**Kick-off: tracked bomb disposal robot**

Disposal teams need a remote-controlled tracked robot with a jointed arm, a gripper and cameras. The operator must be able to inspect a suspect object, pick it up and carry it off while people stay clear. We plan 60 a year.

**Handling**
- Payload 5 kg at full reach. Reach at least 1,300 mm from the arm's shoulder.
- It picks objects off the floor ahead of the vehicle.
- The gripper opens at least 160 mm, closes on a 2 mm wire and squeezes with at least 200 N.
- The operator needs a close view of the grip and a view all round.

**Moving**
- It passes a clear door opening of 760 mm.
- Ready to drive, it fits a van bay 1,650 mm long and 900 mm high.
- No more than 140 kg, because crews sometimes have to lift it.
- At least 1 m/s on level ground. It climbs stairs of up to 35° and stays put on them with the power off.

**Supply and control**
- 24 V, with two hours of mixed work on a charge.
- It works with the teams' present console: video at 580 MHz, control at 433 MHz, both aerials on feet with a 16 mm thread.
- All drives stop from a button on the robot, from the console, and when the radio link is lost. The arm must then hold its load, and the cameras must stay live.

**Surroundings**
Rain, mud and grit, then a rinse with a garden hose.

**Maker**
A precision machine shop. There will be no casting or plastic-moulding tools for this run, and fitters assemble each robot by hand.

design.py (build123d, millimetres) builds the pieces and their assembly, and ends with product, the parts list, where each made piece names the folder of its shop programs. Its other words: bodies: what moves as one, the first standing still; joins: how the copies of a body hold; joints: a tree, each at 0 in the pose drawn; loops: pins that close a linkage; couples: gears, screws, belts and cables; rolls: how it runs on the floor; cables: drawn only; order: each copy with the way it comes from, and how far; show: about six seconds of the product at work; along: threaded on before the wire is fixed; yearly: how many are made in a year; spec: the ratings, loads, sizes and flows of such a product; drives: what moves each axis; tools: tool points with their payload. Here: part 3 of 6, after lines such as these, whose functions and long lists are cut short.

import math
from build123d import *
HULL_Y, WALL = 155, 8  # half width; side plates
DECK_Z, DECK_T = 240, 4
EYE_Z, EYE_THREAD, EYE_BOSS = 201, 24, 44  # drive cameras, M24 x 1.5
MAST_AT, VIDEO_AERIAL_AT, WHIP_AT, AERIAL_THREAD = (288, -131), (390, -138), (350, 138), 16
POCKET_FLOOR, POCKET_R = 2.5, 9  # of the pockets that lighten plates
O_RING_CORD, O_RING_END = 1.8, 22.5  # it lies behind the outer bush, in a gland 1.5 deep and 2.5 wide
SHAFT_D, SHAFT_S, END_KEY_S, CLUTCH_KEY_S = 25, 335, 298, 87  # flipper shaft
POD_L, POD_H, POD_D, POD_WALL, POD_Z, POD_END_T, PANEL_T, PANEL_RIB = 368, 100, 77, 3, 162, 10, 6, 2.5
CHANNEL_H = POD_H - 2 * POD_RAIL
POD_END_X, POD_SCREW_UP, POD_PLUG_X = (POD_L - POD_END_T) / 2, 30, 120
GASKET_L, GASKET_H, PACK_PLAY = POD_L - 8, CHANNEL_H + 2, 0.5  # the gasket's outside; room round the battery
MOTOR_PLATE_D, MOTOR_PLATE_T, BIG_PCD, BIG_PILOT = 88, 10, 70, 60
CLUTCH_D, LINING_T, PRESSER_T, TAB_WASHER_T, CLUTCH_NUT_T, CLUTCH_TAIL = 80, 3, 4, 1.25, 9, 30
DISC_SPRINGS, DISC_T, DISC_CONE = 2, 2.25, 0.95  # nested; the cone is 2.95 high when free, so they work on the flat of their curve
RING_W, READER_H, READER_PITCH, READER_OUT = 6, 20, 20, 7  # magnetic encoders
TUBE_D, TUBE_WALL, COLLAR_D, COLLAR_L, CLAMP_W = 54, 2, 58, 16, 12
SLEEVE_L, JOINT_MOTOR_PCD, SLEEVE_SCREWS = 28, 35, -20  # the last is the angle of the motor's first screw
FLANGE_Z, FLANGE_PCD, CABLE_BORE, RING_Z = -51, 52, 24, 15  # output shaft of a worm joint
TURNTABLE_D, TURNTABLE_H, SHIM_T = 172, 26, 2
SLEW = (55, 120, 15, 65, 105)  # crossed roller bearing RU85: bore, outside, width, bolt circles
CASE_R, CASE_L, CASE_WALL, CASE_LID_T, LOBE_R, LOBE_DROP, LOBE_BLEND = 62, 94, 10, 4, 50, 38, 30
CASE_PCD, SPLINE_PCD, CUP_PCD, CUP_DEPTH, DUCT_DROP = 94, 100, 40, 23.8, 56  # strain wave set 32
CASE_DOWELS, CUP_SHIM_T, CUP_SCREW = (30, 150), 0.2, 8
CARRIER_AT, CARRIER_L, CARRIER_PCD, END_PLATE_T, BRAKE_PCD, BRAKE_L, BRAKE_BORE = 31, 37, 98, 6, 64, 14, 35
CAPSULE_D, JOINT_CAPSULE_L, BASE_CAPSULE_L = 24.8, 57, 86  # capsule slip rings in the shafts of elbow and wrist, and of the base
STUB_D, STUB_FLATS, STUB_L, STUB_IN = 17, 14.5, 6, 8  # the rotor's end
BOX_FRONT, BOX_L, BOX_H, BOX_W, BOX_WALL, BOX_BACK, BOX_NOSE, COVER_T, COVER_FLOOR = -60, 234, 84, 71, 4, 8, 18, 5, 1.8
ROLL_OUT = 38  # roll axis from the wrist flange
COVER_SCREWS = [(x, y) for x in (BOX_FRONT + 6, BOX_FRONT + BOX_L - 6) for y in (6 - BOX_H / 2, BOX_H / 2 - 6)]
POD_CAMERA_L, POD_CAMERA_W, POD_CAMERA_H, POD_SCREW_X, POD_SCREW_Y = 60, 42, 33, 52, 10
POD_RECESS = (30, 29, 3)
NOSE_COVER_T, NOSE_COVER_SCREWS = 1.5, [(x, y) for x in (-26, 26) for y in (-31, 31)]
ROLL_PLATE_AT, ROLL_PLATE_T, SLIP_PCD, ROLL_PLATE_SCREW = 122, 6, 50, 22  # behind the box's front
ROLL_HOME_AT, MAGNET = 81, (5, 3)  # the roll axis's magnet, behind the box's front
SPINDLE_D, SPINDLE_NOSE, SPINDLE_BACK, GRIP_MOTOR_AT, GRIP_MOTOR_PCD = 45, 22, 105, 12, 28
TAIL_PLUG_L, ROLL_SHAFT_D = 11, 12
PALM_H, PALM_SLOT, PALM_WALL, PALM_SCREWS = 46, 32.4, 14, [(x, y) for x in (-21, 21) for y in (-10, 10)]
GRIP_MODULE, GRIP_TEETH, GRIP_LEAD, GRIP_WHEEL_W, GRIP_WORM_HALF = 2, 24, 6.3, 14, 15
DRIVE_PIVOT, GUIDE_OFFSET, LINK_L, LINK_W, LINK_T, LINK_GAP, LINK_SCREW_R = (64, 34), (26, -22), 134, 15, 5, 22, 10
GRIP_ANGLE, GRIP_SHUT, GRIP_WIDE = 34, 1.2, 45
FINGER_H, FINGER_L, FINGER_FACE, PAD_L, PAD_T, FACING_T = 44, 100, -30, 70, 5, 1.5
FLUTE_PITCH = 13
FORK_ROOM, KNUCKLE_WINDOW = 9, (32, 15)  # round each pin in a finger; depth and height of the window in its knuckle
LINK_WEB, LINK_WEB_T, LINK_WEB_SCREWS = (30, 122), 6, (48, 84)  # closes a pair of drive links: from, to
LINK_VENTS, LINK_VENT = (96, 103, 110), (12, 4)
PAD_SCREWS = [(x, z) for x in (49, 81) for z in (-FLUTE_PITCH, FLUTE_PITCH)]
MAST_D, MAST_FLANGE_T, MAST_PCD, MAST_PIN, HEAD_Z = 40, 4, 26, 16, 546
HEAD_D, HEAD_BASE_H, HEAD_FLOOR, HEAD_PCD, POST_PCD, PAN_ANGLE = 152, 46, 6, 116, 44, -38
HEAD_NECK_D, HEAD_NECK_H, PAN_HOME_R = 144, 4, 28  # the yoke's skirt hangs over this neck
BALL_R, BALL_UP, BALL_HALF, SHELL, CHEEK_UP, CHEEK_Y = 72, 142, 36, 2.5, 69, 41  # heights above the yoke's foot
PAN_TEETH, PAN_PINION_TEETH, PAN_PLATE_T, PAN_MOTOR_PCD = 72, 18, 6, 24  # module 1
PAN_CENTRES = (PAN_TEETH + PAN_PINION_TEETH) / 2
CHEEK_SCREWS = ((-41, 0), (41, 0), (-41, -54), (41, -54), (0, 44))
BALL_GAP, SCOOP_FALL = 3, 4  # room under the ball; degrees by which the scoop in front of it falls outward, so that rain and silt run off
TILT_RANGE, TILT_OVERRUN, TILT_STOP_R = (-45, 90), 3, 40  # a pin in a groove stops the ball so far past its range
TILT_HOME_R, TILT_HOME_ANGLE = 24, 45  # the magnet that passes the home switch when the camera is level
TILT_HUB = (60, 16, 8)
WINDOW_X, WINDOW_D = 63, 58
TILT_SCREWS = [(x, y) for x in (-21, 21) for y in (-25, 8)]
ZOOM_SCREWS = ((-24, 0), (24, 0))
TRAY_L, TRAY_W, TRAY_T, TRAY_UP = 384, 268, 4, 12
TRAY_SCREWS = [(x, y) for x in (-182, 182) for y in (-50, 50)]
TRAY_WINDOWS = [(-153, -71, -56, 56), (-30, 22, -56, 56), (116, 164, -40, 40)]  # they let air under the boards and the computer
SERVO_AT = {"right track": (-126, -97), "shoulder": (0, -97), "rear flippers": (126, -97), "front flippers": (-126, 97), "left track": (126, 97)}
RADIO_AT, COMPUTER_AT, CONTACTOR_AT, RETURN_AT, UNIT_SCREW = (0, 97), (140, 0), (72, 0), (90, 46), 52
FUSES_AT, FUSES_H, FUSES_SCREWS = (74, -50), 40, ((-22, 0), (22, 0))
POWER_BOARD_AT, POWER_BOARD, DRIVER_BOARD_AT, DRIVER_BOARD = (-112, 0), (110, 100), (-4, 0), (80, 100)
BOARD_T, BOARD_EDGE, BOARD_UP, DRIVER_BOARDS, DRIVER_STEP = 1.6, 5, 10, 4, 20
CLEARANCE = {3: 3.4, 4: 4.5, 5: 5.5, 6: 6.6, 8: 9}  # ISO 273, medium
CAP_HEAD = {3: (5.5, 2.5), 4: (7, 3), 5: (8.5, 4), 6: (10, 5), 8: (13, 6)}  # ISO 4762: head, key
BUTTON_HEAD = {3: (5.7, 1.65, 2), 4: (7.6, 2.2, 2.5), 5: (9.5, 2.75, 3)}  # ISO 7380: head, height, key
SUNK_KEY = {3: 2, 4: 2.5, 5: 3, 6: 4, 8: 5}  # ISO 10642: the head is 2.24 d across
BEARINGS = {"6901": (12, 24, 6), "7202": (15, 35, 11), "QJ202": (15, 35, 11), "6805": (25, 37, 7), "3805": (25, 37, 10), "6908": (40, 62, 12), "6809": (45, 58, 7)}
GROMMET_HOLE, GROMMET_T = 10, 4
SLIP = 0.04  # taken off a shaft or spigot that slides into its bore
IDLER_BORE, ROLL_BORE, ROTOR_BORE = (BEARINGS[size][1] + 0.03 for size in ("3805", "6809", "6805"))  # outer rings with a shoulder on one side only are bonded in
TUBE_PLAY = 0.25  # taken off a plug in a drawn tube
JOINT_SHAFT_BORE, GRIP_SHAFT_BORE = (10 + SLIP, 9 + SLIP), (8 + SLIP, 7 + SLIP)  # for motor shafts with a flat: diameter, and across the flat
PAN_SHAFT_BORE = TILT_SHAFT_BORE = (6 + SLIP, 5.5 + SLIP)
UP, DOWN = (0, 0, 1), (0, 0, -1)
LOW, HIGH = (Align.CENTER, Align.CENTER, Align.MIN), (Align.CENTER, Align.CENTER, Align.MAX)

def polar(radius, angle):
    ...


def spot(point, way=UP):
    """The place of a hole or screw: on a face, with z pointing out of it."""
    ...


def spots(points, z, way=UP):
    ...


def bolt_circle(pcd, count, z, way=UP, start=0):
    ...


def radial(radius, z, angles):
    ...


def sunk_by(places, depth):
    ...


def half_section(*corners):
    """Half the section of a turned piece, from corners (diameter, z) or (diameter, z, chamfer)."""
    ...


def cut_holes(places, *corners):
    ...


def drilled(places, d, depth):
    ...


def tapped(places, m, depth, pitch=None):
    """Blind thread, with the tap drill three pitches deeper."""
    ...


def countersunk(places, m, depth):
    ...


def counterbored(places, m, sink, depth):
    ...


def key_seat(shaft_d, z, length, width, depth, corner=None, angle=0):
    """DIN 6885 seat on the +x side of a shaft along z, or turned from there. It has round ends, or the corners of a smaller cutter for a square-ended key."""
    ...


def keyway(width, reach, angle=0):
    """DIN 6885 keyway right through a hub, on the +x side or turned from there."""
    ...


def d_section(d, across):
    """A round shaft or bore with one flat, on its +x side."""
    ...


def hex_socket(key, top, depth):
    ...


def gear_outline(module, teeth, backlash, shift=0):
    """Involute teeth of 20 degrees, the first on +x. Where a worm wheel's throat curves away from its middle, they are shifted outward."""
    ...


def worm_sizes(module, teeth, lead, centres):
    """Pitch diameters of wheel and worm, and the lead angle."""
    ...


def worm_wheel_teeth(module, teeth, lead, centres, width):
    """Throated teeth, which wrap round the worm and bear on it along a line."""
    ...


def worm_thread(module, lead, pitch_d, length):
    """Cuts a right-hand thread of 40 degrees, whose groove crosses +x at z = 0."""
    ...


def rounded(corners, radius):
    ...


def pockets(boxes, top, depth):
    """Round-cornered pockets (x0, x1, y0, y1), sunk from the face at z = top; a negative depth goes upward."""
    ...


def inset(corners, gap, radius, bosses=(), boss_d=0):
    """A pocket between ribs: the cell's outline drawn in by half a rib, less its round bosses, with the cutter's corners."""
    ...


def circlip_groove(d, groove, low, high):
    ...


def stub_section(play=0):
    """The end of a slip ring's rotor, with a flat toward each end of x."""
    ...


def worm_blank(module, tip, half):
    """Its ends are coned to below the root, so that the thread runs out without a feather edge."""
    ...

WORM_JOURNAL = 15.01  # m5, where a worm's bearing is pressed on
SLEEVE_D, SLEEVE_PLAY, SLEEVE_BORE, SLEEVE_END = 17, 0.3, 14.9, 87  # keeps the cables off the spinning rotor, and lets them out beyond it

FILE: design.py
ROTOR_D, ROTOR_KEYS = 25, (-12, CARRIER_L + END_PLATE_T + 6)

def make_rotor_shaft():
    """z = 0 is the carrier's front face."""
    front, rear = CASE_WALL - CARRIER_AT, CARRIER_L + END_PLATE_T + BRAKE_L - 2
    with BuildPart() as shaft:
        revolve(half_section((SLEEVE_D + 1, front, 0.5), (ROTOR_D - SLIP, front, 0.5), (ROTOR_D - SLIP, 0), (ROTOR_D, 0.5), (ROTOR_D, 9), (28, 9), (28, 10.5), (55, 10.5), (55, 12.5), (50.97, 12.5),
                             (50.97, 30.5, 0.5), (28, 30.5), (28, CARRIER_L - 3), (ROTOR_D, CARRIER_L - 3), (ROTOR_D, rear, 0.5), (SLEEVE_D + 1, rear, 0.5)), Axis.Z)
        for z in ROTOR_KEYS:
            key_seat(ROTOR_D, z, 10, 4, 2.5)
    return shaft.part


# ================================================================ wrist box: x to the rear, y up, z away from the wrist joint
ROLL_AXIS = Pos(BOX_FRONT, 0, ROLL_OUT) * Rot(0, -90, 0)  # z points forward
POD_PLACES = [Plane(origin=(BOX_FRONT, way * BOX_H / 2, ROLL_OUT), x_dir=(1, 0, 0), z_dir=(0, way, 0)).location for way in (1, -1)]
POD_CAMERA_SCREWS = [(POD_SCREW_X, side * POD_SCREW_Y) for side in (-1, 1)]
ROLL_PLATE_SCREWS = [(BOX_FRONT + ROLL_PLATE_AT + ROLL_PLATE_T / 2, side * ROLL_PLATE_SCREW) for side in (-1, 1)]
POD_CABLE_X, POD_SINK = 42, 7
BOX_POCKETS = [(72, 113, -35, 35), (117, 158, -35, 35)]


def make_wrist_box():
    front, rear, corner = BOX_FRONT + BOX_NOSE, BOX_FRONT + BOX_L - BOX_WALL, 13
    with BuildPart() as box:
        with BuildSketch():
            with Locations((BOX_FRONT + BOX_L / 2, 0)):
                RectangleRounded(BOX_L, BOX_H, 2)
        extrude(amount=BOX_W)
        with BuildSketch(Plane.XY.offset(BOX_BACK)):
            half = BOX_H / 2 - BOX_WALL
            add(rounded([(front, -half), (rear - corner, -half), (rear, corner - half), (rear, half - corner), (rear - corner, half), (front, half)], 8.5))
        extrude(amount=BOX_W, mode=Mode.SUBTRACT)
        pockets(BOX_POCKETS, BOX_BACK, BOX_BACK - POCKET_FLOOR)
        cut_holes([ROLL_AXIS], (0, 0), (ROLL_BORE + 1, 0), (ROLL_BORE, -0.5), (ROLL_BORE, -14), (54, -14), (54, -BOX_NOSE - 9), (0, -BOX_NOSE - 9))
        drilled([spot((0, 0, BOX_BACK))], CABLE_BORE, BOX_BACK)
        countersunk(bolt_circle(FLANGE_PCD, 6, BOX_BACK, start=30), 5, BOX_BACK)
        countersunk(spots(ROLL_PLATE_SCREWS, 0, DOWN), 3, BOX_BACK)
        tapped(spots(COVER_SCREWS, BOX_W), 3, 7)
        tapped([ROLL_AXIS * p for p in spots(NOSE_COVER_SCREWS, 0)], 3, 10)
        drilled([pod * p for pod in POD_PLACES for p in spots(POD_CAMERA_SCREWS, 0)], 4, BOX_WALL)
        drilled([pod * spot((POD_CABLE_X, 0, 0)) for pod in POD_PLACES], GROMMET_HOLE, BOX_WALL)
    return box.part


def make_nose_cover():
    """On the wrist box's front, in the roll axis's frame; it holds the spindle's bearings in."""
    with BuildPart() as cover:
        with BuildSketch():
            with Locations((BOX_W / 2 - ROLL_OUT, 0)):
                RectangleRounded(BOX_W, BOX_H - 4, 1)
            Circle(27, mode=Mode.SUBTRACT)
        extrude(amount=NOSE_COVER_T)
        drilled(spots(NOSE_COVER_SCREWS, NOSE_COVER_T), CLEARANCE[3], NOSE_COVER_T)
    return cover.part


def make_wrist_cover():
    with BuildPart() as cover:
        with BuildSketch():
            RectangleRounded(BOX_L, BOX_H, 2)
        extrude(amount=COVER_T)
        with BuildSketch(Plane.XY.offset(COVER_T)):
            for i in (-1, 1):
                for k in (-1, 1):
                    for cell in ([(0, 0), (38, 0), (72, 39), (0, 39)], [(38, 0), (107, 0), (72, 39)], [(107, 0), (107, 39), (72, 39)]):
                        add(inset([(i * x, k * y) for x, y in cell][::i * k], 2.5, 2.2))
        extrude(amount=COVER_FLOOR - COVER_T, mode=Mode.SUBTRACT)
        countersunk(spots([(x - BOX_FRONT - BOX_L / 2, y) for x, y in COVER_SCREWS], COVER_T), 3, COVER_T)
    return cover.part


POD_EYE = spot((POD_RECESS[2], 0, 16), (-1, 0, 0))


def make_camera_pod():
    with BuildPart() as pod:
        with BuildSketch(Plane.YZ) as section:
            Polygon((-POD_CAMERA_W / 2 - 3, 0), (POD_CAMERA_W / 2 + 3, 0), (POD_CAMERA_W / 2 - 2, POD_CAMERA_H), (2 - POD_CAMERA_W / 2, POD_CAMERA_H), align=None)
            fillet(section.vertices().group_by(Axis.Y)[-1], 4)
        extrude(amount=POD_CAMERA_L)
        with BuildSketch(Plane.YZ):
            with Locations((0, POD_EYE.position.Z)):
                RectangleRounded(*POD_RECESS[:2], 3.2)
        extrude(amount=POD_RECESS[2], mode=Mode.SUBTRACT)
        tapped([POD_EYE], EYE_THREAD, 31, 1.5)
        drilled([spot((POD_CABLE_X, 0, 0), DOWN)], 15, 22)
        counterbored(spots(POD_CAMERA_SCREWS, POD_CAMERA_H), 4, POD_SINK, POD_CAMERA_H)
    return pod.part


def make_roll_motor_plate():
    """In the roll axis's frame, with z = 0 at the motor's face."""
    foot = BOX_BACK - ROLL_OUT
    with BuildPart() as plate:
        with BuildSketch():
            with Locations((foot + 28, 0)):
                Rectangle(56, 60)
            Circle(12.6, mode=Mode.SUBTRACT)
        extrude(amount=ROLL_PLATE_T)
        countersunk(bolt_circle(JOINT_MOTOR_PCD, 4, ROLL_PLATE_T, start=45), 4, ROLL_PLATE_T)
        drilled(bolt_circle(SLIP_PCD, 2, ROLL_PLATE_T, start=90), 3, ROLL_PLATE_T)
        tapped([spot((foot, side * ROLL_PLATE_SCREW, ROLL_PLATE_T / 2), (-1, 0, 0)) for side in (-1, 1)], 3, 9)
    return plate.part


TAIL_SCREW_Z = 6 - SPINDLE_BACK
TAIL_SCREWS, ROLL_MAGNET = radial(21.8, TAIL_SCREW_Z, range(45, 360, 90)), radial(22, -ROLL_HOME_AT, [180])


def make_roll_spindle():
    """z = 0 is the wrist box's front. The gripper's motor lies inside but for the flange."""
    seat, back = SPINDLE_D, -SPINDLE_BACK
    with BuildPart() as spindle:
        revolve(half_section((38, back, 0.5), (44, back, 0.5), (44, -20), (seat, -19), *circlip_groove(seat, 42.5, -15.85, -14), (seat, 0), (49, 0), (49, 2), (58, 2, 0.5), (58, SPINDLE_NOSE, 1),
                             (39, SPINDLE_NOSE), (39, GRIP_MOTOR_AT + 5), (22, GRIP_MOTOR_AT + 5), (22, GRIP_MOTOR_AT), (38, GRIP_MOTOR_AT)), Axis.Z)
        countersunk(bolt_circle(GRIP_MOTOR_PCD, 4, GRIP_MOTOR_AT + 5), 3, 5)
        tapped(spots(PALM_SCREWS, SPINDLE_NOSE), 4, 8)
        countersunk(TAIL_SCREWS, 4, 4)
        drilled(radial(22, TAIL_SCREW_Z, [0]), 6, 4)  # the key reaches the tail's set screw
        drilled(ROLL_MAGNET, MAGNET[0] + 0.1, 4)
    return spindle.part


TAIL_LEADS, LINER_D = 13.8, 7  # the way of the gripper's eight leads: from the roll axis, and across


def make_spindle_tail():
    """Bonded and screwed into the spindle, it carries the slip ring. The roll motor's key presses on it with 79 MPa at 15 N m, and a set screw on the key takes up the play."""
    back, end = -SPINDLE_BACK, 1 - ROLL_PLATE_AT
    front = back + TAIL_PLUG_L
    with BuildPart() as tail:
        revolve(half_section((ROLL_SHAFT_D, end, 0.5), (20 - SLIP, end, 0.5), (20 - SLIP, back), (38 - SLIP, back), (38 - SLIP, front, 0.5), (ROLL_SHAFT_D, front)), Axis.Z)
        keyway(4, ROLL_SHAFT_D / 2 + 1.8)
        tapped(sunk_by(TAIL_SCREWS, 2.8), 4, 8.5)
        drilled(radial(19, TAIL_SCREW_Z, [0]), 5, 19)
        drilled([spot((0, TAIL_LEADS, front))], LINER_D, TAIL_PLUG_L)
    return tail.part


# ================================================================ gripper: x forward from the wrist box, y sideways, z up
PALM_AXES = Plane(origin=(0, 0, 0), x_dir=(0, 0, 1), z_dir=(0, 1, 0)).location
GUIDE_PIVOT = (DRIVE_PIVOT[0] + GUIDE_OFFSET[0], DRIVE_PIVOT[1] + GUIDE_OFFSET[1])
GRIP_SIZES = (GRIP_MODULE, GRIP_TEETH, GRIP_LEAD, DRIVE_PIVOT[1])
GRIP_REACH = DRIVE_PIVOT[0] + polar(LINK_L, GRIP_ANGLE)[0] + FINGER_L - PAD_L / 2


def make_palm():
    front = SPINDLE_NOSE + PALM_WALL
    with BuildPart() as palm:
        with BuildSketch():
            half = [(SPINDLE_NOSE, 28), (DRIVE_PIVOT[0] + 8, DRIVE_PIVOT[1] + 15), (GUIDE_PIVOT[0] + 9, GUIDE_PIVOT[1] + 7)]
            add(rounded([(x, -y) for x, y in half] + half[::-1], 6))
        extrude(amount=PALM_H / 2, both=True)
        with BuildSketch(Plane.XZ):
            with Locations((front + 50, 0)):
                Rectangle(100, PALM_SLOT)
        extrude(amount=60, both=True, mode=Mode.SUBTRACT)
        cut_holes([spot((SPINDLE_NOSE, 0, 0), (-1, 0, 0))], (0, 0), (36, 0), (35, -0.5), (35, -11), (30, -11), (30, -PALM_WALL), (0, -PALM_WALL))
        countersunk([spot((front, y, z), (1, 0, 0)) for y, z in PALM_SCREWS], 4, PALM_WALL)
        for (x, y), d in ((DRIVE_PIVOT, 8), (GUIDE_PIVOT, 6)):
            drilled(spots([(x, y), (x, -y)], PALM_H / 2), d, PALM_H)
    return palm.part


def make_thrust_ring():
    """Lies in the spindle's nose, and holds the worm's bearing against the palm's shoulder."""
    length = SPINDLE_NOSE - GRIP_MOTOR_AT - 5
    with BuildPart() as spacer:
        revolve(half_section((30, 0, 0.3), (38.8, 0, 0.5), (38.8, length, 0.5), (30, length, 0.3)), Axis.Z)
    return spacer.part


def make_gripper_worm():
    """z = 0 lies between the wheels, and +z points to the motor. It runs on a bonded dry film, which holds no soil."""
    _, pitch_d, _ = worm_sizes(*GRIP_SIZES)
    tip, half, seat, tight = pitch_d + 2 * GRIP_MODULE, GRIP_WORM_HALF, DRIVE_PIVOT[0] - SPINDLE_NOSE, WORM_JOURNAL
    with BuildPart() as worm:
        revolve(half_section((0, -half), *worm_blank(GRIP_MODULE, tip, half), (13.5, half), (13.5, seat - 16), (19, seat - 16), (19, seat - 11), (tight, seat - 11),
                             *circlip_groove(tight, 14.3, seat, seat + 1.1), (tight, seat + 4, 0.5), (0, seat + 4)), Axis.Z)
        worm_thread(GRIP_MODULE, GRIP_LEAD, pitch_d, 2 * half)
        extrude(d_section(*GRIP_SHAFT_BORE), amount=2 * seat, mode=Mode.SUBTRACT)
        drilled([spot((0, 0, -half), DOWN)], 8.5, half + seat - 12)
    return worm.part


RIGHT_WHEEL_TURN = 90 + 180 / GRIP_TEETH  # across the worm the teeth lie half a pitch on, so the right wheel is held by its second pair of holes
WHEEL_TAPS = [p for start in (0, -RIGHT_WHEEL_TURN) for p in bolt_circle(2 * LINK_SCREW_R, 2, LINK_GAP / 2, start=start)]


def make_gripper_wheel():
    """At the rated grip its teeth bear 1.3 kN, or 135 MPa at the root of one alone."""
    with BuildPart() as wheel:
        add(worm_wheel_teeth(*GRIP_SIZES, GRIP_WHEEL_W))
        Cylinder(15, LINK_GAP)
        Hole(8.03 / 2)
        drilled(WHEEL_TAPS, 4, LINK_GAP)
    return wheel.part


def make_drive_link():
    with BuildPart() as link:
        with BuildSketch() as outline:
            Circle(16)
            with Locations((LINK_L / 2, 0)):
                SlotCenterToCenter(LINK_L, LINK_W)
            fillet(outline.vertices().filter_by_position(Axis.X, 10, 15.9), 10)
        extrude(amount=LINK_T)
        drilled([spot((0, 0, LINK_T))], 8.03, LINK_T)
        drilled([spot((LINK_L, 0, LINK_T))], 6.03, LINK_T)
        countersunk(bolt_circle(2 * LINK_SCREW_R, 2, LINK_T), 4, LINK_T)
        drilled(spots([(x, 0) for x in LINK_WEB_SCREWS], LINK_T), CLEARANCE[3], LINK_T)
    return link.part


def make_link_web():
    """x as on the drive links, between which it stands along y."""
    start, end = LINK_WEB
    with BuildPart() as web:
        with BuildSketch():
            with Locations(((start + end) / 2, 0)):
                Rectangle(end - start, LINK_GAP)
            with Locations(*[(x, 0) for x in LINK_VENTS]):
                SlotOverall(*LINK_VENT, rotation=90, mode=Mode.SUBTRACT)
        extrude(amount=LINK_WEB_T / 2, both=True)
        tapped([spot((x, edge * LINK_GAP / 2, 0), (0, edge, 0)) for x in LINK_WEB_SCREWS for edge in (-1, 1)], 3, 8)
    return web.part


def make_guide_link():
    with BuildPart() as link:
        with BuildSketch():
            with Locations((LINK_L / 2, 0)):
                SlotCenterToCenter(LINK_L, 13)
        extrude(amount=LINK_T)
        drilled(spots([(0, 0), (LINK_L, 0)], LINK_T), 6.03, LINK_T)
    return link.part


def make_link_spacer():
    with BuildPart() as spacer:
        revolve(half_section((6.03, 0), (10, 0, 0.3), (10, LINK_GAP, 0.3), (6.03, LINK_GAP)), Axis.Z)
    return spacer.part


def make_finger():
    """The drive link's pin is the origin; the pad lies on the -y face."""
    with BuildPart() as finger:
        with BuildSketch() as outline:
            Polygon((12, FINGER_FACE), (FINGER_L, FINGER_FACE), (FINGER_L, FINGER_FACE + 9), (50, FINGER_FACE + 12), (2, 12), (-13, 1), align=None)
            fillet(outline.vertices().filter_by_position(Axis.X, -20, 60), 7)
        extrude(amount=FINGER_H / 2, both=True)
        for floor, high in ((FORK_ROOM, PALM_SLOT), KNUCKLE_WINDOW):
            with Locations((floor, 0, 0)):
                Box(80, 80, high, align=(Align.MAX, Align.CENTER, Align.CENTER), mode=Mode.SUBTRACT)
        with BuildSketch(Plane.XZ.offset(-GUIDE_OFFSET[1] - FORK_ROOM)):  # room for the guide link
            RectangleRounded(2 * (GUIDE_OFFSET[0] + FORK_ROOM), PALM_SLOT, 3.2)
        extrude(amount=30, mode=Mode.SUBTRACT)
        with BuildSketch(Plane.XZ.offset(-FINGER_FACE - 7)):  # flutes between the ribs of its back
            with Locations(*[(FINGER_L, z) for z in (-FLUTE_PITCH, 0, FLUTE_PITCH)]):
                SlotOverall(2 * (FINGER_L - 38), 9)
        extrude(amount=-30, mode=Mode.SUBTRACT)
        drilled(spots([(0, 0), GUIDE_OFFSET], FINGER_H / 2), 6, FINGER_H)
        drilled([spot((x, FINGER_FACE, z), (0, -1, 0)) for x, z in PAD_SCREWS], 3, 7)
    return finger.part


PAD_MID = FINGER_L - PAD_L / 2


def make_finger_pad():
    """x as on the finger; z points to the grip."""
    with BuildPart() as pad:
        with BuildSketch():
            with Locations((PAD_MID, 0)):
                RectangleRounded(PAD_L, FINGER_H, 2)
                Circle(2.5, mode=Mode.SUBTRACT)
        extrude(amount=PAD_T)
        countersunk(spots(PAD_SCREWS, PAD_T), 3, PAD_T)
    return pad.part


def make_pad_facing():
    """Rubber, bonded to the pad, so that a round or oily thing stays in the grip."""
    with BuildPart() as facing:
        with BuildSketch():
            with Locations((PAD_MID, 0)):
                RectangleRounded(PAD_L, FINGER_H, 2)
                Circle(2.5, mode=Mode.SUBTRACT)
                with GridLocations(PAD_L, FLUTE_PITCH, 2, 3):  # grooves that hold a wire or an edge
                    SlotOverall(22, 4, mode=Mode.SUBTRACT)
            with Locations(*PAD_SCREWS):
                Circle(3.5, mode=Mode.SUBTRACT)
        extrude(amount=FACING_T)
    return facing.part


# ================================================================ mast and dome camera
MAST_L = HEAD_Z - DECK_Z - DECK_T - 2 * MAST_FLANGE_T


def make_mast_tube():
    with BuildPart() as mast:
        with BuildSketch():
            Circle(MAST_D / 2)
            Circle(MAST_D / 2 - TUBE_WALL, mode=Mode.SUBTRACT)
        extrude(amount=MAST_L)
        drilled([p for z in (MAST_PIN, MAST_L - MAST_PIN) for p in radial(MAST_D / 2, z, (90,))], CLEARANCE[4], 4)
    return mast.part


def mast_flange(d, bore):
    spigot, top = MAST_D - 2 * TUBE_WALL - TUBE_PLAY, MAST_FLANGE_T + 30
    with BuildPart() as flange:
        revolve(half_section((bore, 0, 1), (d, 0), (d, MAST_FLANGE_T, 0.5), (spigot, MAST_FLANGE_T), (spigot, top, 1), (bore, top, 1)), Axis.Z)
        drilled(radial(spigot / 2, MAST_FLANGE_T + MAST_PIN, (90,)), 4, 14)
    return flange.part


def make_mast_foot():
    with BuildPart() as foot:
        add(mast_flange(48, 16))
        tapped(bolt_circle(MAST_PCD, 4, 0, DOWN, start=45), 5, 13.5)
    return foot.part


def make_head_flange():
    with BuildPart() as flange:
        add(mast_flange(HEAD_PCD + 14, 22))
        drilled(bolt_circle(HEAD_PCD, 4, MAST_FLANGE_T, start=-15), CLEARANCE[5], MAST_FLANGE_T)
    return flange.part


def make_camera_base():
    with BuildPart() as base:
        step, inside = HEAD_BASE_H - HEAD_NECK_H, HEAD_NECK_D - 3
        revolve(half_section((22, 0), (HEAD_D, 0, 1), (HEAD_D, step, 1), (HEAD_NECK_D, step), (HEAD_NECK_D, HEAD_BASE_H), (inside, HEAD_BASE_H), (inside, HEAD_FLOOR), (22, HEAD_FLOOR)), Axis.Z)
        drilled(bolt_circle(inside - 5, 2, 0, DOWN), 3, HEAD_FLOOR)  # drains
        drilled(bolt_circle(HEAD_PCD, 4, HEAD_FLOOR, start=15), 5, HEAD_FLOOR)
        countersunk(bolt_circle(POST_PCD, 4, 0, DOWN, start=45), 5, HEAD_FLOOR)
    return base.part


YOKE_UP, YOKE_SCREWS = HEAD_BASE_H + 1, (90, 160, 330)  # above the base's underside; angles
PAN_GEAR = (YOKE_UP - HEAD_FLOOR - 12, YOKE_UP - HEAD_FLOOR - 4)
PAN_SEAT, STALK_FOOT = YOKE_UP - HEAD_FLOOR + 3, 20
PAN_MAGNET = spot((-PAN_HOME_R, 0, PAN_GEAR[1]))  # the home switch passes over it when the camera looks ahead


def make_pan_post():
    """Carries the fixed pan gear, the bearing and the slip ring."""
    low, high = PAN_GEAR
    with BuildPart() as post:
        revolve(half_section((0, 0), (54, 0, 0.5), (54, low), (66, low), (66, high), (30, high), (30, PAN_SEAT), (25, PAN_SEAT), *circlip_groove(25, 23.9, PAN_SEAT + 10, PAN_SEAT + 11.3), (25, PAN_SEAT + 14, 0.5),
                             (0, PAN_SEAT + 14)), Axis.Z)
        extrude(Pos(0, 0, low) * gear_outline(1, PAN_TEETH, 0.1), amount=high - low)
        Hole(6.25)
        tapped(bolt_circle(POST_PCD, 4, 0, DOWN, start=45), 5, 10)
        drilled([PAN_MAGNET], MAGNET[0] + 0.1, MAGNET[1])
    return post.part


def make_pan_pinion():
    with BuildPart() as pinion:
        extrude(gear_outline(1, PAN_PINION_TEETH, 0.1), amount=10)
        extrude(d_section(*PAN_SHAFT_BORE), amount=10, mode=Mode.SUBTRACT)
    return pinion.part


def make_pan_plate():
    with BuildPart() as plate:
        revolve(half_section((34, 0), (142, 0, 0.5), (142, PAN_PLATE_T), (46, PAN_PLATE_T), (46, 13), (IDLER_BORE, 13, 0.5), (IDLER_BORE, 3), (34, 3)), Axis.Z)
        drilled([spot((PAN_CENTRES, 0, PAN_PLATE_T))], 16, PAN_PLATE_T)
        countersunk([Pos(PAN_CENTRES, 0) * p for p in bolt_circle(PAN_MOTOR_PCD, 2, 0, DOWN, start=90)], 3, PAN_PLATE_T)
        tapped(radial(71, PAN_PLATE_T / 2, YOKE_SCREWS), 3, 8)
    return plate.part


ACROSS = [Rot(0, 0, turn) * Pos(0, 0, BALL_UP) * Rot(90, 0, 0) for turn in (0, 180)]  # the cheeks: x along the view, y up, z outward
TILT_STOP = spot((0, -TILT_STOP_R, CHEEK_Y + 7))


def dome(wall=0):
    """The head's outer form: a drum with a step, under a half sphere."""
    r, foot = BALL_R - wall, HEAD_D / 2 - 1.5 - wall
    with BuildPart() as form:
        with BuildSketch(Plane.XZ):
            with BuildLine():
                Polyline((0, BALL_UP + r), (0, 0), (foot, 0), (foot, 18), (r + 1, 23), (r, CHEEK_UP), (r, BALL_UP))
                CenterArc((0, BALL_UP), r, 0, 90)
            make_face()
        revolve(axis=Axis.Z)
    return form.part


def make_camera_yoke():
    slot, floor = BALL_HALF + 1, BALL_UP - BALL_R - BALL_GAP
    roof, scoop = floor - 3.5, Pos(0, 0, floor - 0.5) * Rot(0, -90 - SCOOP_FALL, 0) * Pos(slot - 0.5, 0)
    with BuildPart() as yoke:
        add(dome())
        for cheek in ACROSS:
            with Locations(cheek * Pos(0, CHEEK_UP - BALL_UP, CHEEK_Y)):
                Box(200, 200, 50, align=(Align.CENTER, Align.MIN, Align.MIN), mode=Mode.SUBTRACT)
        with Locations((0, 0, BALL_UP)):
            Cylinder(BALL_R + BALL_GAP, 2 * slot, rotation=(90, 0, 0), mode=Mode.SUBTRACT)
        with Locations((0, 0, BALL_UP - 42)):
            Box(200, 2 * slot, 200, align=LOW, mode=Mode.SUBTRACT)
        with Locations(scoop):  # it drains the pocket from its lowest point, and lets the lens look down
            Cylinder(slot - 0.5, 100, align=LOW, mode=Mode.SUBTRACT)
        with BuildPart(mode=Mode.SUBTRACT):  # room for the pan drive
            revolve(half_section((0, 0), (142.4, 0), (142.4, PAN_PLATE_T), (138, PAN_PLATE_T), (138, roof), (0, roof)), Axis.Z)
            with Locations(scoop):
                Cylinder(slot + 2, 100, align=LOW, mode=Mode.SUBTRACT)
        for cheek in ACROSS:
            with Locations(*[cheek * Pos(x, y, CHEEK_Y) for x, y in CHEEK_SCREWS]):
                Cylinder(4, 5, align=LOW)
            drilled([cheek * p for p in spots(CHEEK_SCREWS, CHEEK_Y + 5)], 2.2, 9)
            way = cheek * spot((-24, CHEEK_UP - BALL_UP + 6, CHEEK_Y + 10), (0, 1, 0))  # the cable way's collar keeps water on the ledge out
            with Locations(way):
                Cylinder(7, 7, align=HIGH)
            drilled([way], 10, 14)
        revolve(half_section((HEAD_NECK_D + 1, -HEAD_NECK_H), (HEAD_D - 3, -HEAD_NECK_H), (HEAD_D - 3, 0), (HEAD_NECK_D + 1, 0)), Axis.Z)  # skirt
        revolve(half_section((6.2, STALK_FOOT), (14, STALK_FOOT), (14, roof + 0.5), (0, roof + 0.5), (0, STALK_FOOT + 20), (6.2, STALK_FOOT + 20)), Axis.Z)  # turns the slip ring's rotor
        drilled([spot((0, -7, STALK_FOOT + 16), (0, -1, 0))], 8, 14)
        drilled([ACROSS[0] * spot((0, 0, CHEEK_Y))], 18.1, 4)
        with Locations(ACROSS[0] * TILT_STOP):
            Cylinder(5, 7, align=HIGH)
        drilled([ACROSS[0] * TILT_STOP], 4.2, 12)
        drilled([ACROSS[1] * spot((0, 0, CHEEK_Y))], 11, 4)
        drilled([ACROSS[1] * p for p in spots(TILT_SCREWS, CHEEK_Y)], 4, 4)  # for heat-set inserts
        drilled(radial(HEAD_D / 2, PAN_PLATE_T / 2, YOKE_SCREWS), CLEARANCE[3], 8)
    return yoke.part


CHEEK_SEAT = CHEEK_Y + 11


def make_camera_cheek():
    """It is bedded on a bead of silicone, which is not drawn."""
    cheek = ACROSS[0]
    with BuildPart() as cover:
        add(dome())
        with BuildPart(mode=Mode.SUBTRACT):
            add(dome(SHELL))
            with Locations(*[cheek * Pos(x, y, CHEEK_Y + 5) for x, y in CHEEK_SCREWS]):
                Cylinder(4.8, 30, align=LOW, mode=Mode.SUBTRACT)
        with Locations(cheek * Pos(0, CHEEK_UP - BALL_UP + 0.4, CHEEK_Y)):
            Box(200, 200, 50, align=(Align.CENTER, Align.MIN, Align.MIN), mode=Mode.INTERSECT)
        cut_holes([cheek * p for p in spots(CHEEK_SCREWS, CHEEK_SEAT)], (0, 30), (6.4, 30), (6.4, 0), (3.3, 0), (3.3, -6), (8.6, -6), (8.6, -12), (0, -12))
    return cover.part


BALL_SPLIT, BALL_BACK_SCREWS = 48, [(y, z) for y in (-14, 14) for z in (-39, 39)]
BALL_GASKET_T, BALL_SEAM, BALL_STUD_D = 2, 1.3, 6  # the foam gasket, free and squeezed; studs round the screws keep that gap
BALL_SIDE = Rot(90, 0, 0) * Pos(0, 0, BALL_HALF)  # the flat that has the trunnion
TILT_MAGNET, TILT_HUB_SEAT = BALL_SIDE * Pos(polar(TILT_HOME_R, TILT_HOME_ANGLE)), Plane(origin=(0, BALL_HALF, 0), x_dir=UP, z_dir=(0, 1, 0)).location


def ball_form(wall=0):
    """The ball about its centre: it looks along -x and tilts about y."""
    with BuildPart() as form:
        Sphere(BALL_R - wall, rotation=(90, 0, 0))
        with Locations((-WINDOW_X + 1.6 * wall, 0, 0)):
            Box(200, 2 * (BALL_HALF - 1.6 * wall), 200, align=(Align.MIN, Align.CENTER, Align.CENTER), mode=Mode.INTERSECT)
    return form.part


def make_camera_ball():
    (long, wide, thick), (down, up) = TILT_HUB, TILT_RANGE
    with BuildPart() as ball:
        add(ball_form())
        with BuildPart(mode=Mode.SUBTRACT):
            add(ball_form(SHELL))
            with Locations(*[spot((BALL_SPLIT, y, z), (-1, 0, 0)) for y, z in BALL_BACK_SCREWS]):
                Box(18, 18, 12, align=LOW, mode=Mode.SUBTRACT)
            with Locations((0, 25, 0)):
                Box(68, 20, 22, align=(Align.CENTER, Align.MIN, Align.CENTER), mode=Mode.SUBTRACT)  # pad for the zoom block and the tilt hub
                Box(12, 20, BALL_R, align=(Align.CENTER, Align.MIN, Align.MIN), mode=Mode.SUBTRACT)
            with Locations(TILT_MAGNET):
                Cylinder(5, 6, align=HIGH, mode=Mode.SUBTRACT)
        with Locations((BALL_SPLIT, 0, 0)):
            Box(50, 200, 200, align=(Align.MIN, Align.CENTER, Align.CENTER), mode=Mode.SUBTRACT)
        cut_holes([spot((-WINDOW_X, 0, 0), (-1, 0, 0))], (0, 0), (WINDOW_D + 0.3, 0), (WINDOW_D + 0.3, -2), (WINDOW_D - 6, -2), (WINDOW_D - 6, -5), (0, -5))
        drilled([spot((0, -BALL_HALF, 0), (0, -1, 0))], 16.1, 5)
        with BuildSketch(TILT_HUB_SEAT):  # the hub's seat, and the groove in which a key reaches its set screw: neither opens into the ball
            RectangleRounded(wide + 0.4, long + 0.4, 3)
            Rectangle(BALL_R, 7, align=(Align.MIN, Align.CENTER))
        extrude(amount=-thick, mode=Mode.SUBTRACT)
        drilled([TILT_HUB_SEAT], 8, thick + 1.5)
        drilled([spot((x, BALL_HALF, z), (0, 1, 0)) for x, z in ZOOM_SCREWS], CLEARANCE[3], 11)
        with BuildSketch(BALL_SIDE):
            SlotArc(Edge.make_circle(TILT_STOP_R, start_angle=down - TILT_OVERRUN - 90, end_angle=up + TILT_OVERRUN - 90), 4.8)
        extrude(amount=-2.5, mode=Mode.SUBTRACT)
        drilled([TILT_MAGNET], MAGNET[0] + 0.2, MAGNET[1])
        drilled([spot((BALL_SPLIT, y, z), (1, 0, 0)) for y, z in BALL_BACK_SCREWS], 2.2, 10)
    return ball.part


def make_tilt_hub():
    """Bedded in the ball's side and screwed through it to the zoom block. A set screw clamps it on the flat of the motor's shaft."""
    long, wide, thick = TILT_HUB
    with BuildPart() as hub:
        with BuildSketch():
            RectangleRounded(wide, long, 3)
            add(d_section(*TILT_SHAFT_BORE), mode=Mode.SUBTRACT)
        extrude(amount=-thick)
        countersunk(spots([(z, x) for x, z in ZOOM_SCREWS], 0), 3, thick)
        drilled(radial(wide / 2, -thick / 2, [0]), 4, wide / 2)
    return hub.part


def make_ball_gasket():
    """Closed-cell foam, squeezed by 35%. It seals round each screw, too."""
    with BuildPart() as gasket:
        with BuildSketch():
            Circle(math.sqrt(BALL_R ** 2 - (BALL_SPLIT + BALL_SEAM) ** 2))
            Rectangle(2 * BALL_HALF - 1, 2 * BALL_R, mode=Mode.INTERSECT)
            RectangleRounded(2 * BALL_HALF - 10, 60, 3, mode=Mode.SUBTRACT)
            with Locations(*BALL_BACK_SCREWS):
                Circle(BALL_STUD_D / 2 + 0.1, mode=Mode.SUBTRACT)
        extrude(amount=BALL_GASKET_T)
    return gasket.part


def make_ball_back():
    with BuildPart() as back:
        add(ball_form())
        with BuildPart(mode=Mode.SUBTRACT):
            add(ball_form(SHELL))
            with Locations(*[spot((BALL_SPLIT, y, z), (1, 0, 0)) for y, z in BALL_BACK_SCREWS]):
                Cylinder(6, 30, align=LOW, mode=Mode.SUBTRACT)
        with Locations((BALL_SPLIT + BALL_SEAM, 0, 0)):
            Box(50, 200, 200, align=(Align.MIN, Align.CENTER, Align.CENTER), mode=Mode.INTERSECT)
        with Locations(*[spot((BALL_SPLIT, y, z), (1, 0, 0)) for y, z in BALL_BACK_SCREWS]):
            Cylinder(BALL_STUD_D / 2, BALL_SEAM, align=LOW)
        cut_holes([spot((BALL_SPLIT + 5, y, z), (1, 0, 0)) for y, z in BALL_BACK_SCREWS], (0, 30), (6.4, 30), (6.4, 0), (3.3, 0), (3.3, -6), (0, -6))
    return back.part


def make_tilt_trunnion():
    """Hollow, for the zoom block's cable."""
    with BuildPart() as pin:
        revolve(half_section((10, -5, 0.5), (16, -5, 0.5), (16, 7, 0.5), (10, 7, 1)), Axis.Z)
    return pin.part


# ================================================================ electronics
def board_screws(size):
    return [(i * (size[0] / 2 - BOARD_EDGE), k * (size[1] / 2 - BOARD_EDGE)) for i in (-1, 1) for k in (-1, 1)]


UNIT_SCREWS = [(-UNIT_SCREW, 0), (UNIT_SCREW, 0)]
UNIT_PLACES = {**{name: Pos(at) for name, at in SERVO_AT.items()}, "radio": Pos(RADIO_AT), "computer": Pos(COMPUTER_AT) * Rot(0, 0, 90)}
CONTACTOR_SCREWS = [(CONTACTOR_AT[0], CONTACTOR_AT[1] + side * 28) for side in (-1, 1)]


def make_electronics_tray():
    with BuildPart() as tray:
        with BuildSketch():
            RectangleRounded(TRAY_L, TRAY_W, 10)
        extrude(amount=TRAY_T)
        pockets(TRAY_WINDOWS, TRAY_T, TRAY_T)
        drilled(spots([*TRAY_SCREWS, RETURN_AT], TRAY_T) + [Pos(FUSES_AT) * p for p in spots(FUSES_SCREWS, TRAY_T)], CLEARANCE[4], TRAY_T)
        drilled([place * p for place in UNIT_PLACES.values() for p in spots(UNIT_SCREWS, TRAY_T)] + spots(CONTACTOR_SCREWS, TRAY_T), 4, TRAY_T)
        drilled([Pos(at) * p for at, size in ((POWER_BOARD_AT, POWER_BOARD), (DRIVER_BOARD_AT, DRIVER_BOARD)) for p in spots(board_screws(size), TRAY_T)], 3, TRAY_T)
    return tray.part


def circuit_board(size):
    with BuildPart() as board:
        Box(*size, BOARD_T, align=LOW)
        drilled(spots(board_screws(size), BOARD_T), 3.2, BOARD_T)
    return board.part


def make_power_board():
    return circuit_board(POWER_BOARD)


def make_driver_board():
    return circuit_board(DRIVER_BOARD)


# ================================================================ bought parts
def screw_shank(m, top, length):
    return (m, top), (m, -length, 0.1 * m), (0, -length)


def cap_screw(m, length):
    head, key = CAP_HEAD[m]
    with BuildPart() as screw:
        revolve(half_section((0, m), (head, m, 0.1 * m), (head, 0), *screw_shank(m, 0, length)), Axis.Z)
        hex_socket(key, m, 0.55 * m)
    return screw.part

def button_screw(m, length):
    head, high, key = BUTTON_HEAD[m]
    with BuildPart() as screw:
        revolve(half_section((0, high), (0.45 * head, high), (0.8 * head, 0.6 * high), (head, 0.15 * high), (head, 0), *screw_shank(m, 0, length)), Axis.Z)
        hex_socket(key, high, 0.6 * high)
    return screw.part


def sunk_screw(m, length):
    with BuildPart() as screw:
        revolve(half_section((0, 0), (2.24 * m, 0), *screw_shank(m, -0.62 * m, length)), Axis.Z)
        hex_socket(SUNK_KEY[m], 0, 0.42 * m)
    return screw.part


def set_screw(m, length):
    with BuildPart() as screw:
        revolve(half_section((0, 0), *screw_shank(m, 0, length)), Axis.Z)
        hex_socket(m / 2, 0, m / 2)
    return screw.part


def make_insert_m3():
    with BuildPart() as insert:
        revolve(half_section((3, 0), (4, 0), (4, -4), (3, -4)), Axis.Z)
    return insert.part


def tapping_screw(length):
    with BuildPart() as screw:
        revolve(half_section((0, 2.2), (5.6, 2.2, 0.9), (5.6, 0), (2.9, 0), (2.9, 2 - length), (0, -length)), Axis.Z)
        with Locations((0, 0, 2.2)):
            Box(3, 0.7, 1.2, align=HIGH, mode=Mode.SUBTRACT)
            Box(0.7, 3, 1.2, align=HIGH, mode=Mode.SUBTRACT)
    return screw.part


def make_roller_axle():
    """DIN 7984 M12 x 100; z = 0 is under its head."""
    with BuildPart() as screw:
        revolve(half_section((0, 7), (18, 7, 0.8), (18, 0), *screw_shank(12, 0, 100)), Axis.Z)
        hex_socket(8, 7, 5)
    return screw.part


def ring(bore, outside, height):
    with BuildPart() as part:
        revolve(half_section((bore, 0), (outside, 0), (outside, height), (bore, height)), Axis.Z)
    return part.part


def pin(d, length):
    with BuildPart() as part:
        revolve(half_section((0, 0), (d, 0, d / 15), (d, length, d / 15), (0, length)), Axis.Z)
    return part.part


def hexagon(across, height, bore):
    with BuildPart() as nut:
        with BuildSketch():
            RegularPolygon(across / 2, 6, major_radius=False)
            Circle(bore / 2, mode=Mode.SUBTRACT)
        extrude(amount=height)
    return nut.part


def make_board_standoff():
    """M3, male below and tapped above."""
    return standoff(BOARD_UP)


def make_stack_standoff():
    return standoff(DRIVER_STEP)


def standoff(height):
    with BuildPart() as post:
        with BuildSketch():
            RegularPolygon(5.5 / 2, 6, major_radius=False)
        extrude(amount=height)
        Cylinder(1.5, 6, align=HIGH)
        drilled([spot((0, 0, height))], 3, 7)
    return post.part


def bearing_inner(size):
    bore, outside, width = BEARINGS[size]
    return ring(bore, bore + 0.32 * (outside - bore), width)


def bearing_outer(size):
    """The outer ring, with the balls and seals as one face that stands back."""
    bore, outside, width = BEARINGS[size]
    seal, land = bore + 0.32 * (outside - bore) + 0.3, bore + 0.68 * (outside - bore)
    with BuildPart() as part:
        revolve(half_section((seal, 0.3), (land, 0.3), (land, 0), (outside, 0, 0.3), (outside, width, 0.3), (land, width), (land, width - 0.3), (seal, width - 0.3)), Axis.Z)
    return part.part


def make_slew_bearing_inner():
    bore, _, width, pcd, _ = SLEW
    with BuildPart() as part:
        add(ring(bore, 84, width))
        drilled(bolt_circle(pcd, 8, width), 5, width)
    return part.part


def make_slew_bearing_outer():
    _, outside, width, _, pcd = SLEW
    with BuildPart() as part:
        add(ring(84.4, outside, width))
        counterbored(bolt_circle(pcd, 8, 0, DOWN, start=22.5), 5, 5.4, width)
    return part.part


def make_cup_shim():
    with BuildPart() as shim:
        add(ring(26.2, 52, CUP_SHIM_T))
        drilled(bolt_circle(CUP_PCD, 8, CUP_SHIM_T, start=22.5), CLEARANCE[CUP_SCREW], CUP_SHIM_T)
    return shim.part


def make_slew_seal():
    """A V-ring, drawn as sold: it is stretched onto the slew bearing's outer ring, and its lip is bent up by the deck."""
    d, lip = SLEW[1] - 2.5, -SHIM_T - 0.9
    with BuildPart() as seal:
        revolve(half_section((d, 7), (d + 10, 7), (d + 16, 2.5), (d + 9, 2.5), (d + 17, lip + 1.4), (d + 14, lip), (d, 1.5)), Axis.Z)
    return seal.part


def circlip(groove, outside, thickness):
    """DIN 471."""
    with BuildPart() as clip:
        with BuildSketch():
            Circle(outside / 2)
            Circle(groove / 2, mode=Mode.SUBTRACT)
            with Locations((-groove / 2, 0)):
                Rectangle(groove / 2, groove / 8, mode=Mode.SUBTRACT)
        extrude(amount=thickness)
    return clip.part


def parallel_key(width, height, length):
    """DIN 6885 A; it lies along z with its foot on x = 0."""
    with BuildPart() as key:
        with BuildSketch(Plane.YZ):
            SlotOverall(length, width, rotation=90)
        extrude(amount=height)
    return key.part


def square_key(width, height, length):
    """DIN 6885 B, likewise."""
    with BuildPart() as key:
        Box(height, width, length, align=(Align.MIN, Align.CENTER, Align.CENTER))
    return key.part


def flanged_bush(bore, outside, length, flange, thickness):
    """z = 0 is under the flange."""
    with BuildPart() as bush:
        revolve(half_section((bore + 0.06, thickness, 0.4), (flange, thickness), (flange, 0), (outside, 0), (outside, thickness - length, 0.3), (bore + 0.06, thickness - length, 0.4)), Axis.Z)
    return bush.part


def lip_seal(shaft, outside, width):
    """DIN 3760, with its back at z = width."""
    with BuildPart() as seal:
        revolve(half_section((outside, 0), (outside, width), (shaft, width), (shaft, 2), (shaft + 4, 1), (shaft + 4, width - 2), (outside - 4, width - 2), (outside - 4, 0)), Axis.Z)
    return seal.part


def make_shaft_o_ring():
    with BuildPart() as seal:
        Torus((SHAFT_D + O_RING_CORD) / 2, O_RING_CORD / 2)
    return seal.part


def make_grommet():
    """For a hole of 10 in a panel that lies below z = 0; its tapered lip goes through and snaps out behind."""
    with BuildPart() as grommet:
        revolve(half_section((6, 2), (14, 2, 0.8), (14, 0), (GROMMET_HOLE, 0), (GROMMET_HOLE, -GROMMET_T), (11.5, -GROMMET_T), (9, -GROMMET_T - 3), (6, -GROMMET_T - 3)), Axis.Z)
    return grommet.part


def make_disc_spring():
    """Drawn as fitted."""
    underside = [(41, 0), (47, 0), (CLUTCH_D - 6, DISC_CONE), (CLUTCH_D, DISC_CONE)]
    with BuildPart() as spring:
        revolve(half_section(*underside, *[(d, z + DISC_T) for d, z in reversed(underside)]), Axis.Z)
    return spring.part


def make_tab_washer():
    """DIN 5406 MB 8. Its inner tab lies in a flute of the hub, and one outer tab is bent down into a slot of the nut."""
    tabs, bend = 13, 26.7
    with BuildPart() as washer:
        with BuildSketch():
            Circle(25)
            with PolarLocations(27.5, tabs):
                Rectangle(7, 5.5)
            Circle(20.1, mode=Mode.SUBTRACT)
            with Locations((-20, 0)):
                Rectangle(5, 6)
            with Locations((bend + TAB_WASHER_T, 0)):
                Rectangle(7, 7, align=(Align.MIN, Align.CENTER), mode=Mode.SUBTRACT)
        extrude(amount=TAB_WASHER_T)
        with Locations((bend + TAB_WASHER_T / 2, 0)):
            Box(TAB_WASHER_T, 5.5, 4, align=HIGH)
    return washer.part


def make_clutch_nut():
    with BuildPart() as nut:
        revolve(half_section((40, 0), (58, 0, 1), (58, CLUTCH_NUT_T, 3), (40, CLUTCH_NUT_T)), Axis.Z)
        with PolarLocations(29, 4):
            Box(5, 6, 2 * CLUTCH_NUT_T, mode=Mode.SUBTRACT)
    return nut.part


def make_encoder_reader():
    """z = 0 is its mounting face; it reads the ring that lies toward -y."""
    with BuildPart() as reader:
        Box(30, 2 * READER_OUT - 1, READER_H, align=LOW)
        counterbored(spots([(side * READER_PITCH / 2, 0) for side in (-1, 1)], READER_H), 3, 3, READER_H)
    return reader.part


# Planetary gear motors: z = 0 is the mounting face, with the shaft toward +z.
# name: ((diameter, length) of gearbox, motor and rear cap), pilot, (bolt circle, thread, first angle), (shaft, length, across the flat)
GEAR_MOTORS = {
    "Track motor": (((80, 60), (76, 88), (70, 32)), BIG_PILOT, (BIG_PCD, 6, 45), (20, 35, None)),
    "Flipper motor": (((80, 92), (76, 60), (70, 28)), BIG_PILOT, (BIG_PCD, 6, 45), (20, 35, None)),
    "Joint motor": (((42, 46), (40, 54), (34, 26)), 25, (JOINT_MOTOR_PCD, 4, -SLEEVE_SCREWS), (10, 22, 9)),
    "Wrist motor": (((42, 34), (38, 44), (34, 26)), 25, (JOINT_MOTOR_PCD, 4, -SLEEVE_SCREWS), (10, 22, 9)),
    "Roll motor": (((42, 56), (36, 36), (30, 8)), 25, (JOINT_MOTOR_PCD, 4, 45), (ROLL_SHAFT_D, 35, None)),
    "Gripper motor": (((36, 39.5), (33, 64)), 22, (GRIP_MOTOR_PCD, 3, 0), (8, 20, 7)),
    "Pan motor": (((30, 26), (27, 30)), 16, (PAN_MOTOR_PCD, 3, 0), (6, 19, 5.5)),
}
MOTOR_KEY_Z, MOTOR_KEY_SEATS = 20, {ROLL_SHAFT_D: (4, 2.5), 20: (6, 3.5)}  # DIN 6885: width and depth for each shaft
# The motor of each worm joint, and its rated and peak torque and speed after 33 to 1 at an efficiency of 0.5.
WORM_DRIVES = {"base": ("Joint motor", 110, 200, 17), "elbow": ("Joint motor", 110, 200, 17), "wrist": ("Wrist motor", 36, 70, 30)}


def gear_motor_case(name):
    drums, pilot, (pcd, m, start), (shaft, _, _) = GEAR_MOTORS[name]
    z, outline = 0, []
    for d, length in drums:
        outline += [(d, z), (d, z - length, 0.4)]
        z -= length
    with BuildPart() as case:
        revolve(half_section((0, -8), (shaft + 0.1, -8), (shaft + 0.1, 2), (pilot - SLIP, 2), (pilot - SLIP, 0), *outline, (0, z)), Axis.Z)
        drilled(bolt_circle(pcd, 4, 0, start=start), m, 2.2 * m)
    return case.part


def gear_motor_shaft(name):
    d, length, flat = GEAR_MOTORS[name][3]
    with BuildPart() as shaft:
        revolve(half_section((0, -8), (d, -8), (d, length, 0.4), (0, length)), Axis.Z)
        if flat:
            with Locations((flat, 0, 2.5)):
                Box(d, d, length, align=LOW, mode=Mode.SUBTRACT)
        else:
            key_seat(d, MOTOR_KEY_Z, 25, *MOTOR_KEY_SEATS[d])
    return shaft.part


def make_tilt_motor_case():
    with BuildPart() as case:
        for width, high in ((50, 2.5), (32, 25)):
            with BuildSketch():
                with Locations((0, -8.5)):
                    RectangleRounded(width, 46, 3)
            extrude(amount=high)
        with Locations(spot((0, -31.5, 12.5), (0, -1, 0))):
            Cylinder(12.2, 31, align=LOW)
        drilled([spot((0, 0, 0), DOWN)], 6.1, 20)
        drilled(spots(TILT_SCREWS, 2.5), CLEARANCE[3], 2.5)
    return case.part


def make_tilt_motor_shaft():
    with BuildPart() as shaft:
        Cylinder(3, 20, align=LOW)
        extrude(d_section(6, 5.5), amount=-14)
    return shaft.part


def make_circular_spline():
    with BuildPart() as spline:
        revolve(half_section((81.4, 0), (110 - SLIP, 0, 1), (110 - SLIP, 14, 1), (81.4, 14)), Axis.Z)
        drilled(bolt_circle(SPLINE_PCD, 12, 14, start=15), CLEARANCE[5], 14)
    return spline.part


CUP_BOSS = 7


def make_flexspline():
    low = -CUP_DEPTH
    with BuildPart() as cup:
        revolve(half_section((26, low), (52, low), (52, low + 0.5), (73, low + 0.5), (79.8, low + 4), (79.8, -1), (80.8, 0), (80.8, 14), (77.8, 14), (77.8, low + 4.5), (72, low + 1.5),
                             (52, low + 1.5), (52, low + CUP_BOSS), (26, low + CUP_BOSS)), Axis.Z)
        drilled(bolt_circle(CUP_PCD, 8, low + CUP_BOSS, start=22.5), CLEARANCE[CUP_SCREW], CUP_BOSS)
    return cup.part


def make_wave_generator():
    with BuildPart() as plug:
        revolve(half_section((ROTOR_D, 0), (77.2, 0), (77.2, 13.7), (71, 13.7), (71, 8), (62, 8), (62, 13.7), (36, 13.7), (36, 20.2), (ROTOR_D, 20.2)), Axis.Z)
        keyway(4, ROTOR_D / 2 + 1.8)
    return plug.part


def make_shoulder_stator():
    with BuildPart() as stator:
        revolve(half_section((63, 0), (65, 0), (65, -3), (80.6, -3), (80.6, 0), (85, 0), (85, 18), (80.6, 18), (80.6, 21), (65, 21), (65, 18), (63, 18)), Axis.Z)
    return stator.part


def make_brake_body():
    with BuildPart() as body:
        revolve(half_section((57, 0), (72, 0), (72, BRAKE_L, 1), (BRAKE_BORE, BRAKE_L), (BRAKE_BORE, 4.2), (57, 4.2)), Axis.Z)
        counterbored(bolt_circle(BRAKE_PCD, 3, BRAKE_L, start=90), 3, 3, BRAKE_L)
    return body.part


def make_brake_rotor():
    with BuildPart() as rotor:
        revolve(half_section((ROTOR_D, 0.2), (56, 0.2), (56, 4), (34, 4), (34, 12), (ROTOR_D, 12)), Axis.Z)
        keyway(4, ROTOR_D / 2 + 1.8)
    return rotor.part


def make_roll_slip_ring_stator():
    with BuildPart() as stator:
        with BuildSketch():
            SlotCenterToCenter(SLIP_PCD, 9, rotation=90)
            Circle(22)
            Circle(14.1, mode=Mode.SUBTRACT)
        extrude(amount=3)
        add(ring(28.2, 44, 16))
        drilled(bolt_circle(SLIP_PCD, 2, 3, start=90), CLEARANCE[3], 3)
    return stator.part


def make_pan_slip_ring_stator():
    with BuildPart() as stator:
        revolve(half_section((0, -39), (12.4, -39), (12.4, 0), (17, 0), (17, 2), (6.1, 2), (6.1, -10), (0, -10)), Axis.Z)
    return stator.part


def make_pan_slip_ring_rotor():
    with BuildPart() as rotor:
        revolve(half_section((0, -10), (6, -10), (6, 10, 0.5), (0, 10)), Axis.Z)
    return rotor.part


def capsule_stator(length):
    """z = 0 is the face from which its rotor stands out."""
    with BuildPart() as stator:
        revolve(half_section((0, -length), (CAPSULE_D, -length, 0.5), (CAPSULE_D, 0, 0.5), (STUB_D + 0.1, 0), (STUB_D + 0.1, -STUB_IN), (0, -STUB_IN)), Axis.Z)
    return stator.part


def capsule_rotor():
    with BuildPart() as rotor:
        extrude(stub_section(), amount=STUB_L)
        chamfer(rotor.edges().group_by(Axis.Z)[-1], 0.3)
        Cylinder(STUB_D / 2, STUB_IN, align=HIGH)
    return rotor.part


def make_bullet_camera():
    with BuildPart() as camera:
        revolve(half_section((0, 0.5), (10, 0.5), (14, 1.5), (19, 1.5), (19, 3), (28, 3, 0.8), (28, 0), (EYE_THREAD, 0), (EYE_THREAD, -28, 0.8), (0, -28)), Axis.Z)
    return camera.part


def make_lamp():
    with BuildPart() as lamp:
        revolve(half_section((0, 7.5), (16, 7), (30, 5.5), (34, 4), (40, 4), (40, 0), (32, 0), (32, -9), (0, -9)), Axis.Z)
    return lamp.part


def make_zoom_block():
    with BuildPart() as block:
        with Locations((-6, 0, 0)):
            Box(80, 50, 54)
        with Locations(spot((-46, 0, 0), (-1, 0, 0))):
            Cylinder(22, 12, align=LOW)
        drilled([spot((x, 25, z), (0, 1, 0)) for x, z in ZOOM_SCREWS], 3, 7)
    return block.part


def make_camera_window():
    with BuildPart() as window:
        Cylinder(WINDOW_D / 2, 2, align=HIGH)
    return window.part


def panel_part(*head):
    """A part for a 22.3 panel hole, with M22 x 1 behind its head."""
    with BuildPart() as part:
        revolve(half_section(*head, (22, 0), (22, -16), (20, -16), (20, -42), (0, -42)), Axis.Z)
    return part.part


def make_stop_button():
    return panel_part((0, 30), (40, 30, 5), (40, 16), (24, 11), (29.5, 11), (29.5, 0))


def make_main_switch():
    return panel_part((0, 12), (18, 12, 1), (18, 8), (29.5, 8, 1), (29.5, 0))


def make_charge_socket():
    return panel_part((0, 14), (26, 14, 1), (26, 3), (29.5, 3), (29.5, 0))


def make_charge_fuse():
    return panel_part((0, 16), (22, 16, 1.5), (22, 3), (29.5, 3), (29.5, 0))


def aerial_foot(*spring):
    with BuildPart() as foot:
        revolve(half_section(*spring, (20, 9), (20, 0), (AERIAL_THREAD, 0), (AERIAL_THREAD, -12), (0, -12)), Axis.Z)
    return foot.part


VIDEO_FOOT, WHIP_FOOT = 104, 62


def make_video_aerial_foot():
    coils = [(d, 82 - 8 * k - z) for k in range(6) for d, z in ((24, 0), (24, 6), (21, 7))]
    return aerial_foot((0, VIDEO_FOOT), (25, VIDEO_FOOT, 1), (25, 84), *coils, (25, 34), (25, 24), (16, 22), (16, 9))


def make_video_aerial_rod():
    with BuildPart() as rod:
        revolve(half_section((0, 0), (21, 0), (21, 268, 3), (0, 268)), Axis.Z)
    return rod.part


def make_whip_foot():
    return aerial_foot((0, WHIP_FOOT), (14, WHIP_FOOT, 2), (14, 30), (11, 28), (11, 9))


def make_whip_rod():
    with BuildPart() as rod:
        revolve(half_section((0, 0), (8, 0), (8, 40), (4.5, 52), (3.5, 394), (6, 395), (6, 403, 1.5), (0, 403)), Axis.Z)
    return rod.part


def make_battery_pack():
    """Its leading edges are chamfered, and a bar across a recess in its face draws it out."""
    deep = POD_D - POD_WALL
    with BuildPart() as pack:
        with BuildSketch():
            RectangleRounded(POD_L - 2 * (POD_END_T + PACK_PLAY), CHANNEL_H - 2 * (POD_WALL + PACK_PLAY), 5)
        extrude(amount=deep)
        chamfer(pack.edges().group_by(Axis.Z)[0], 2)
        with BuildSketch(Plane.XY.offset(deep)):
            RectangleRounded(80, 54, 8)
        extrude(amount=-24, mode=Mode.SUBTRACT)
        with Locations((0, 0, deep)):
            Box(80, 12, 6, align=HIGH)
        with Locations((POD_PLUG_X, 0)):
            Cylinder(12, 16, align=HIGH)
    return pack.part


SOCKET_BACK = 12  # inside the side plate


def make_battery_socket():
    """Closes the side plate's hole, and meets the pack's plug as that slides in; z = 0 is the plate's inner face."""
    with BuildPart() as socket:
        revolve(half_section((0, -SOCKET_BACK), (27.8, -SOCKET_BACK, 1), (27.8, -3), (36, -3), (36, 0), (27.8, 0), (27.8, WALL), (24.2, WALL, 0.8), (24.2, -5), (0, -5)), Axis.Z)
    return socket.part
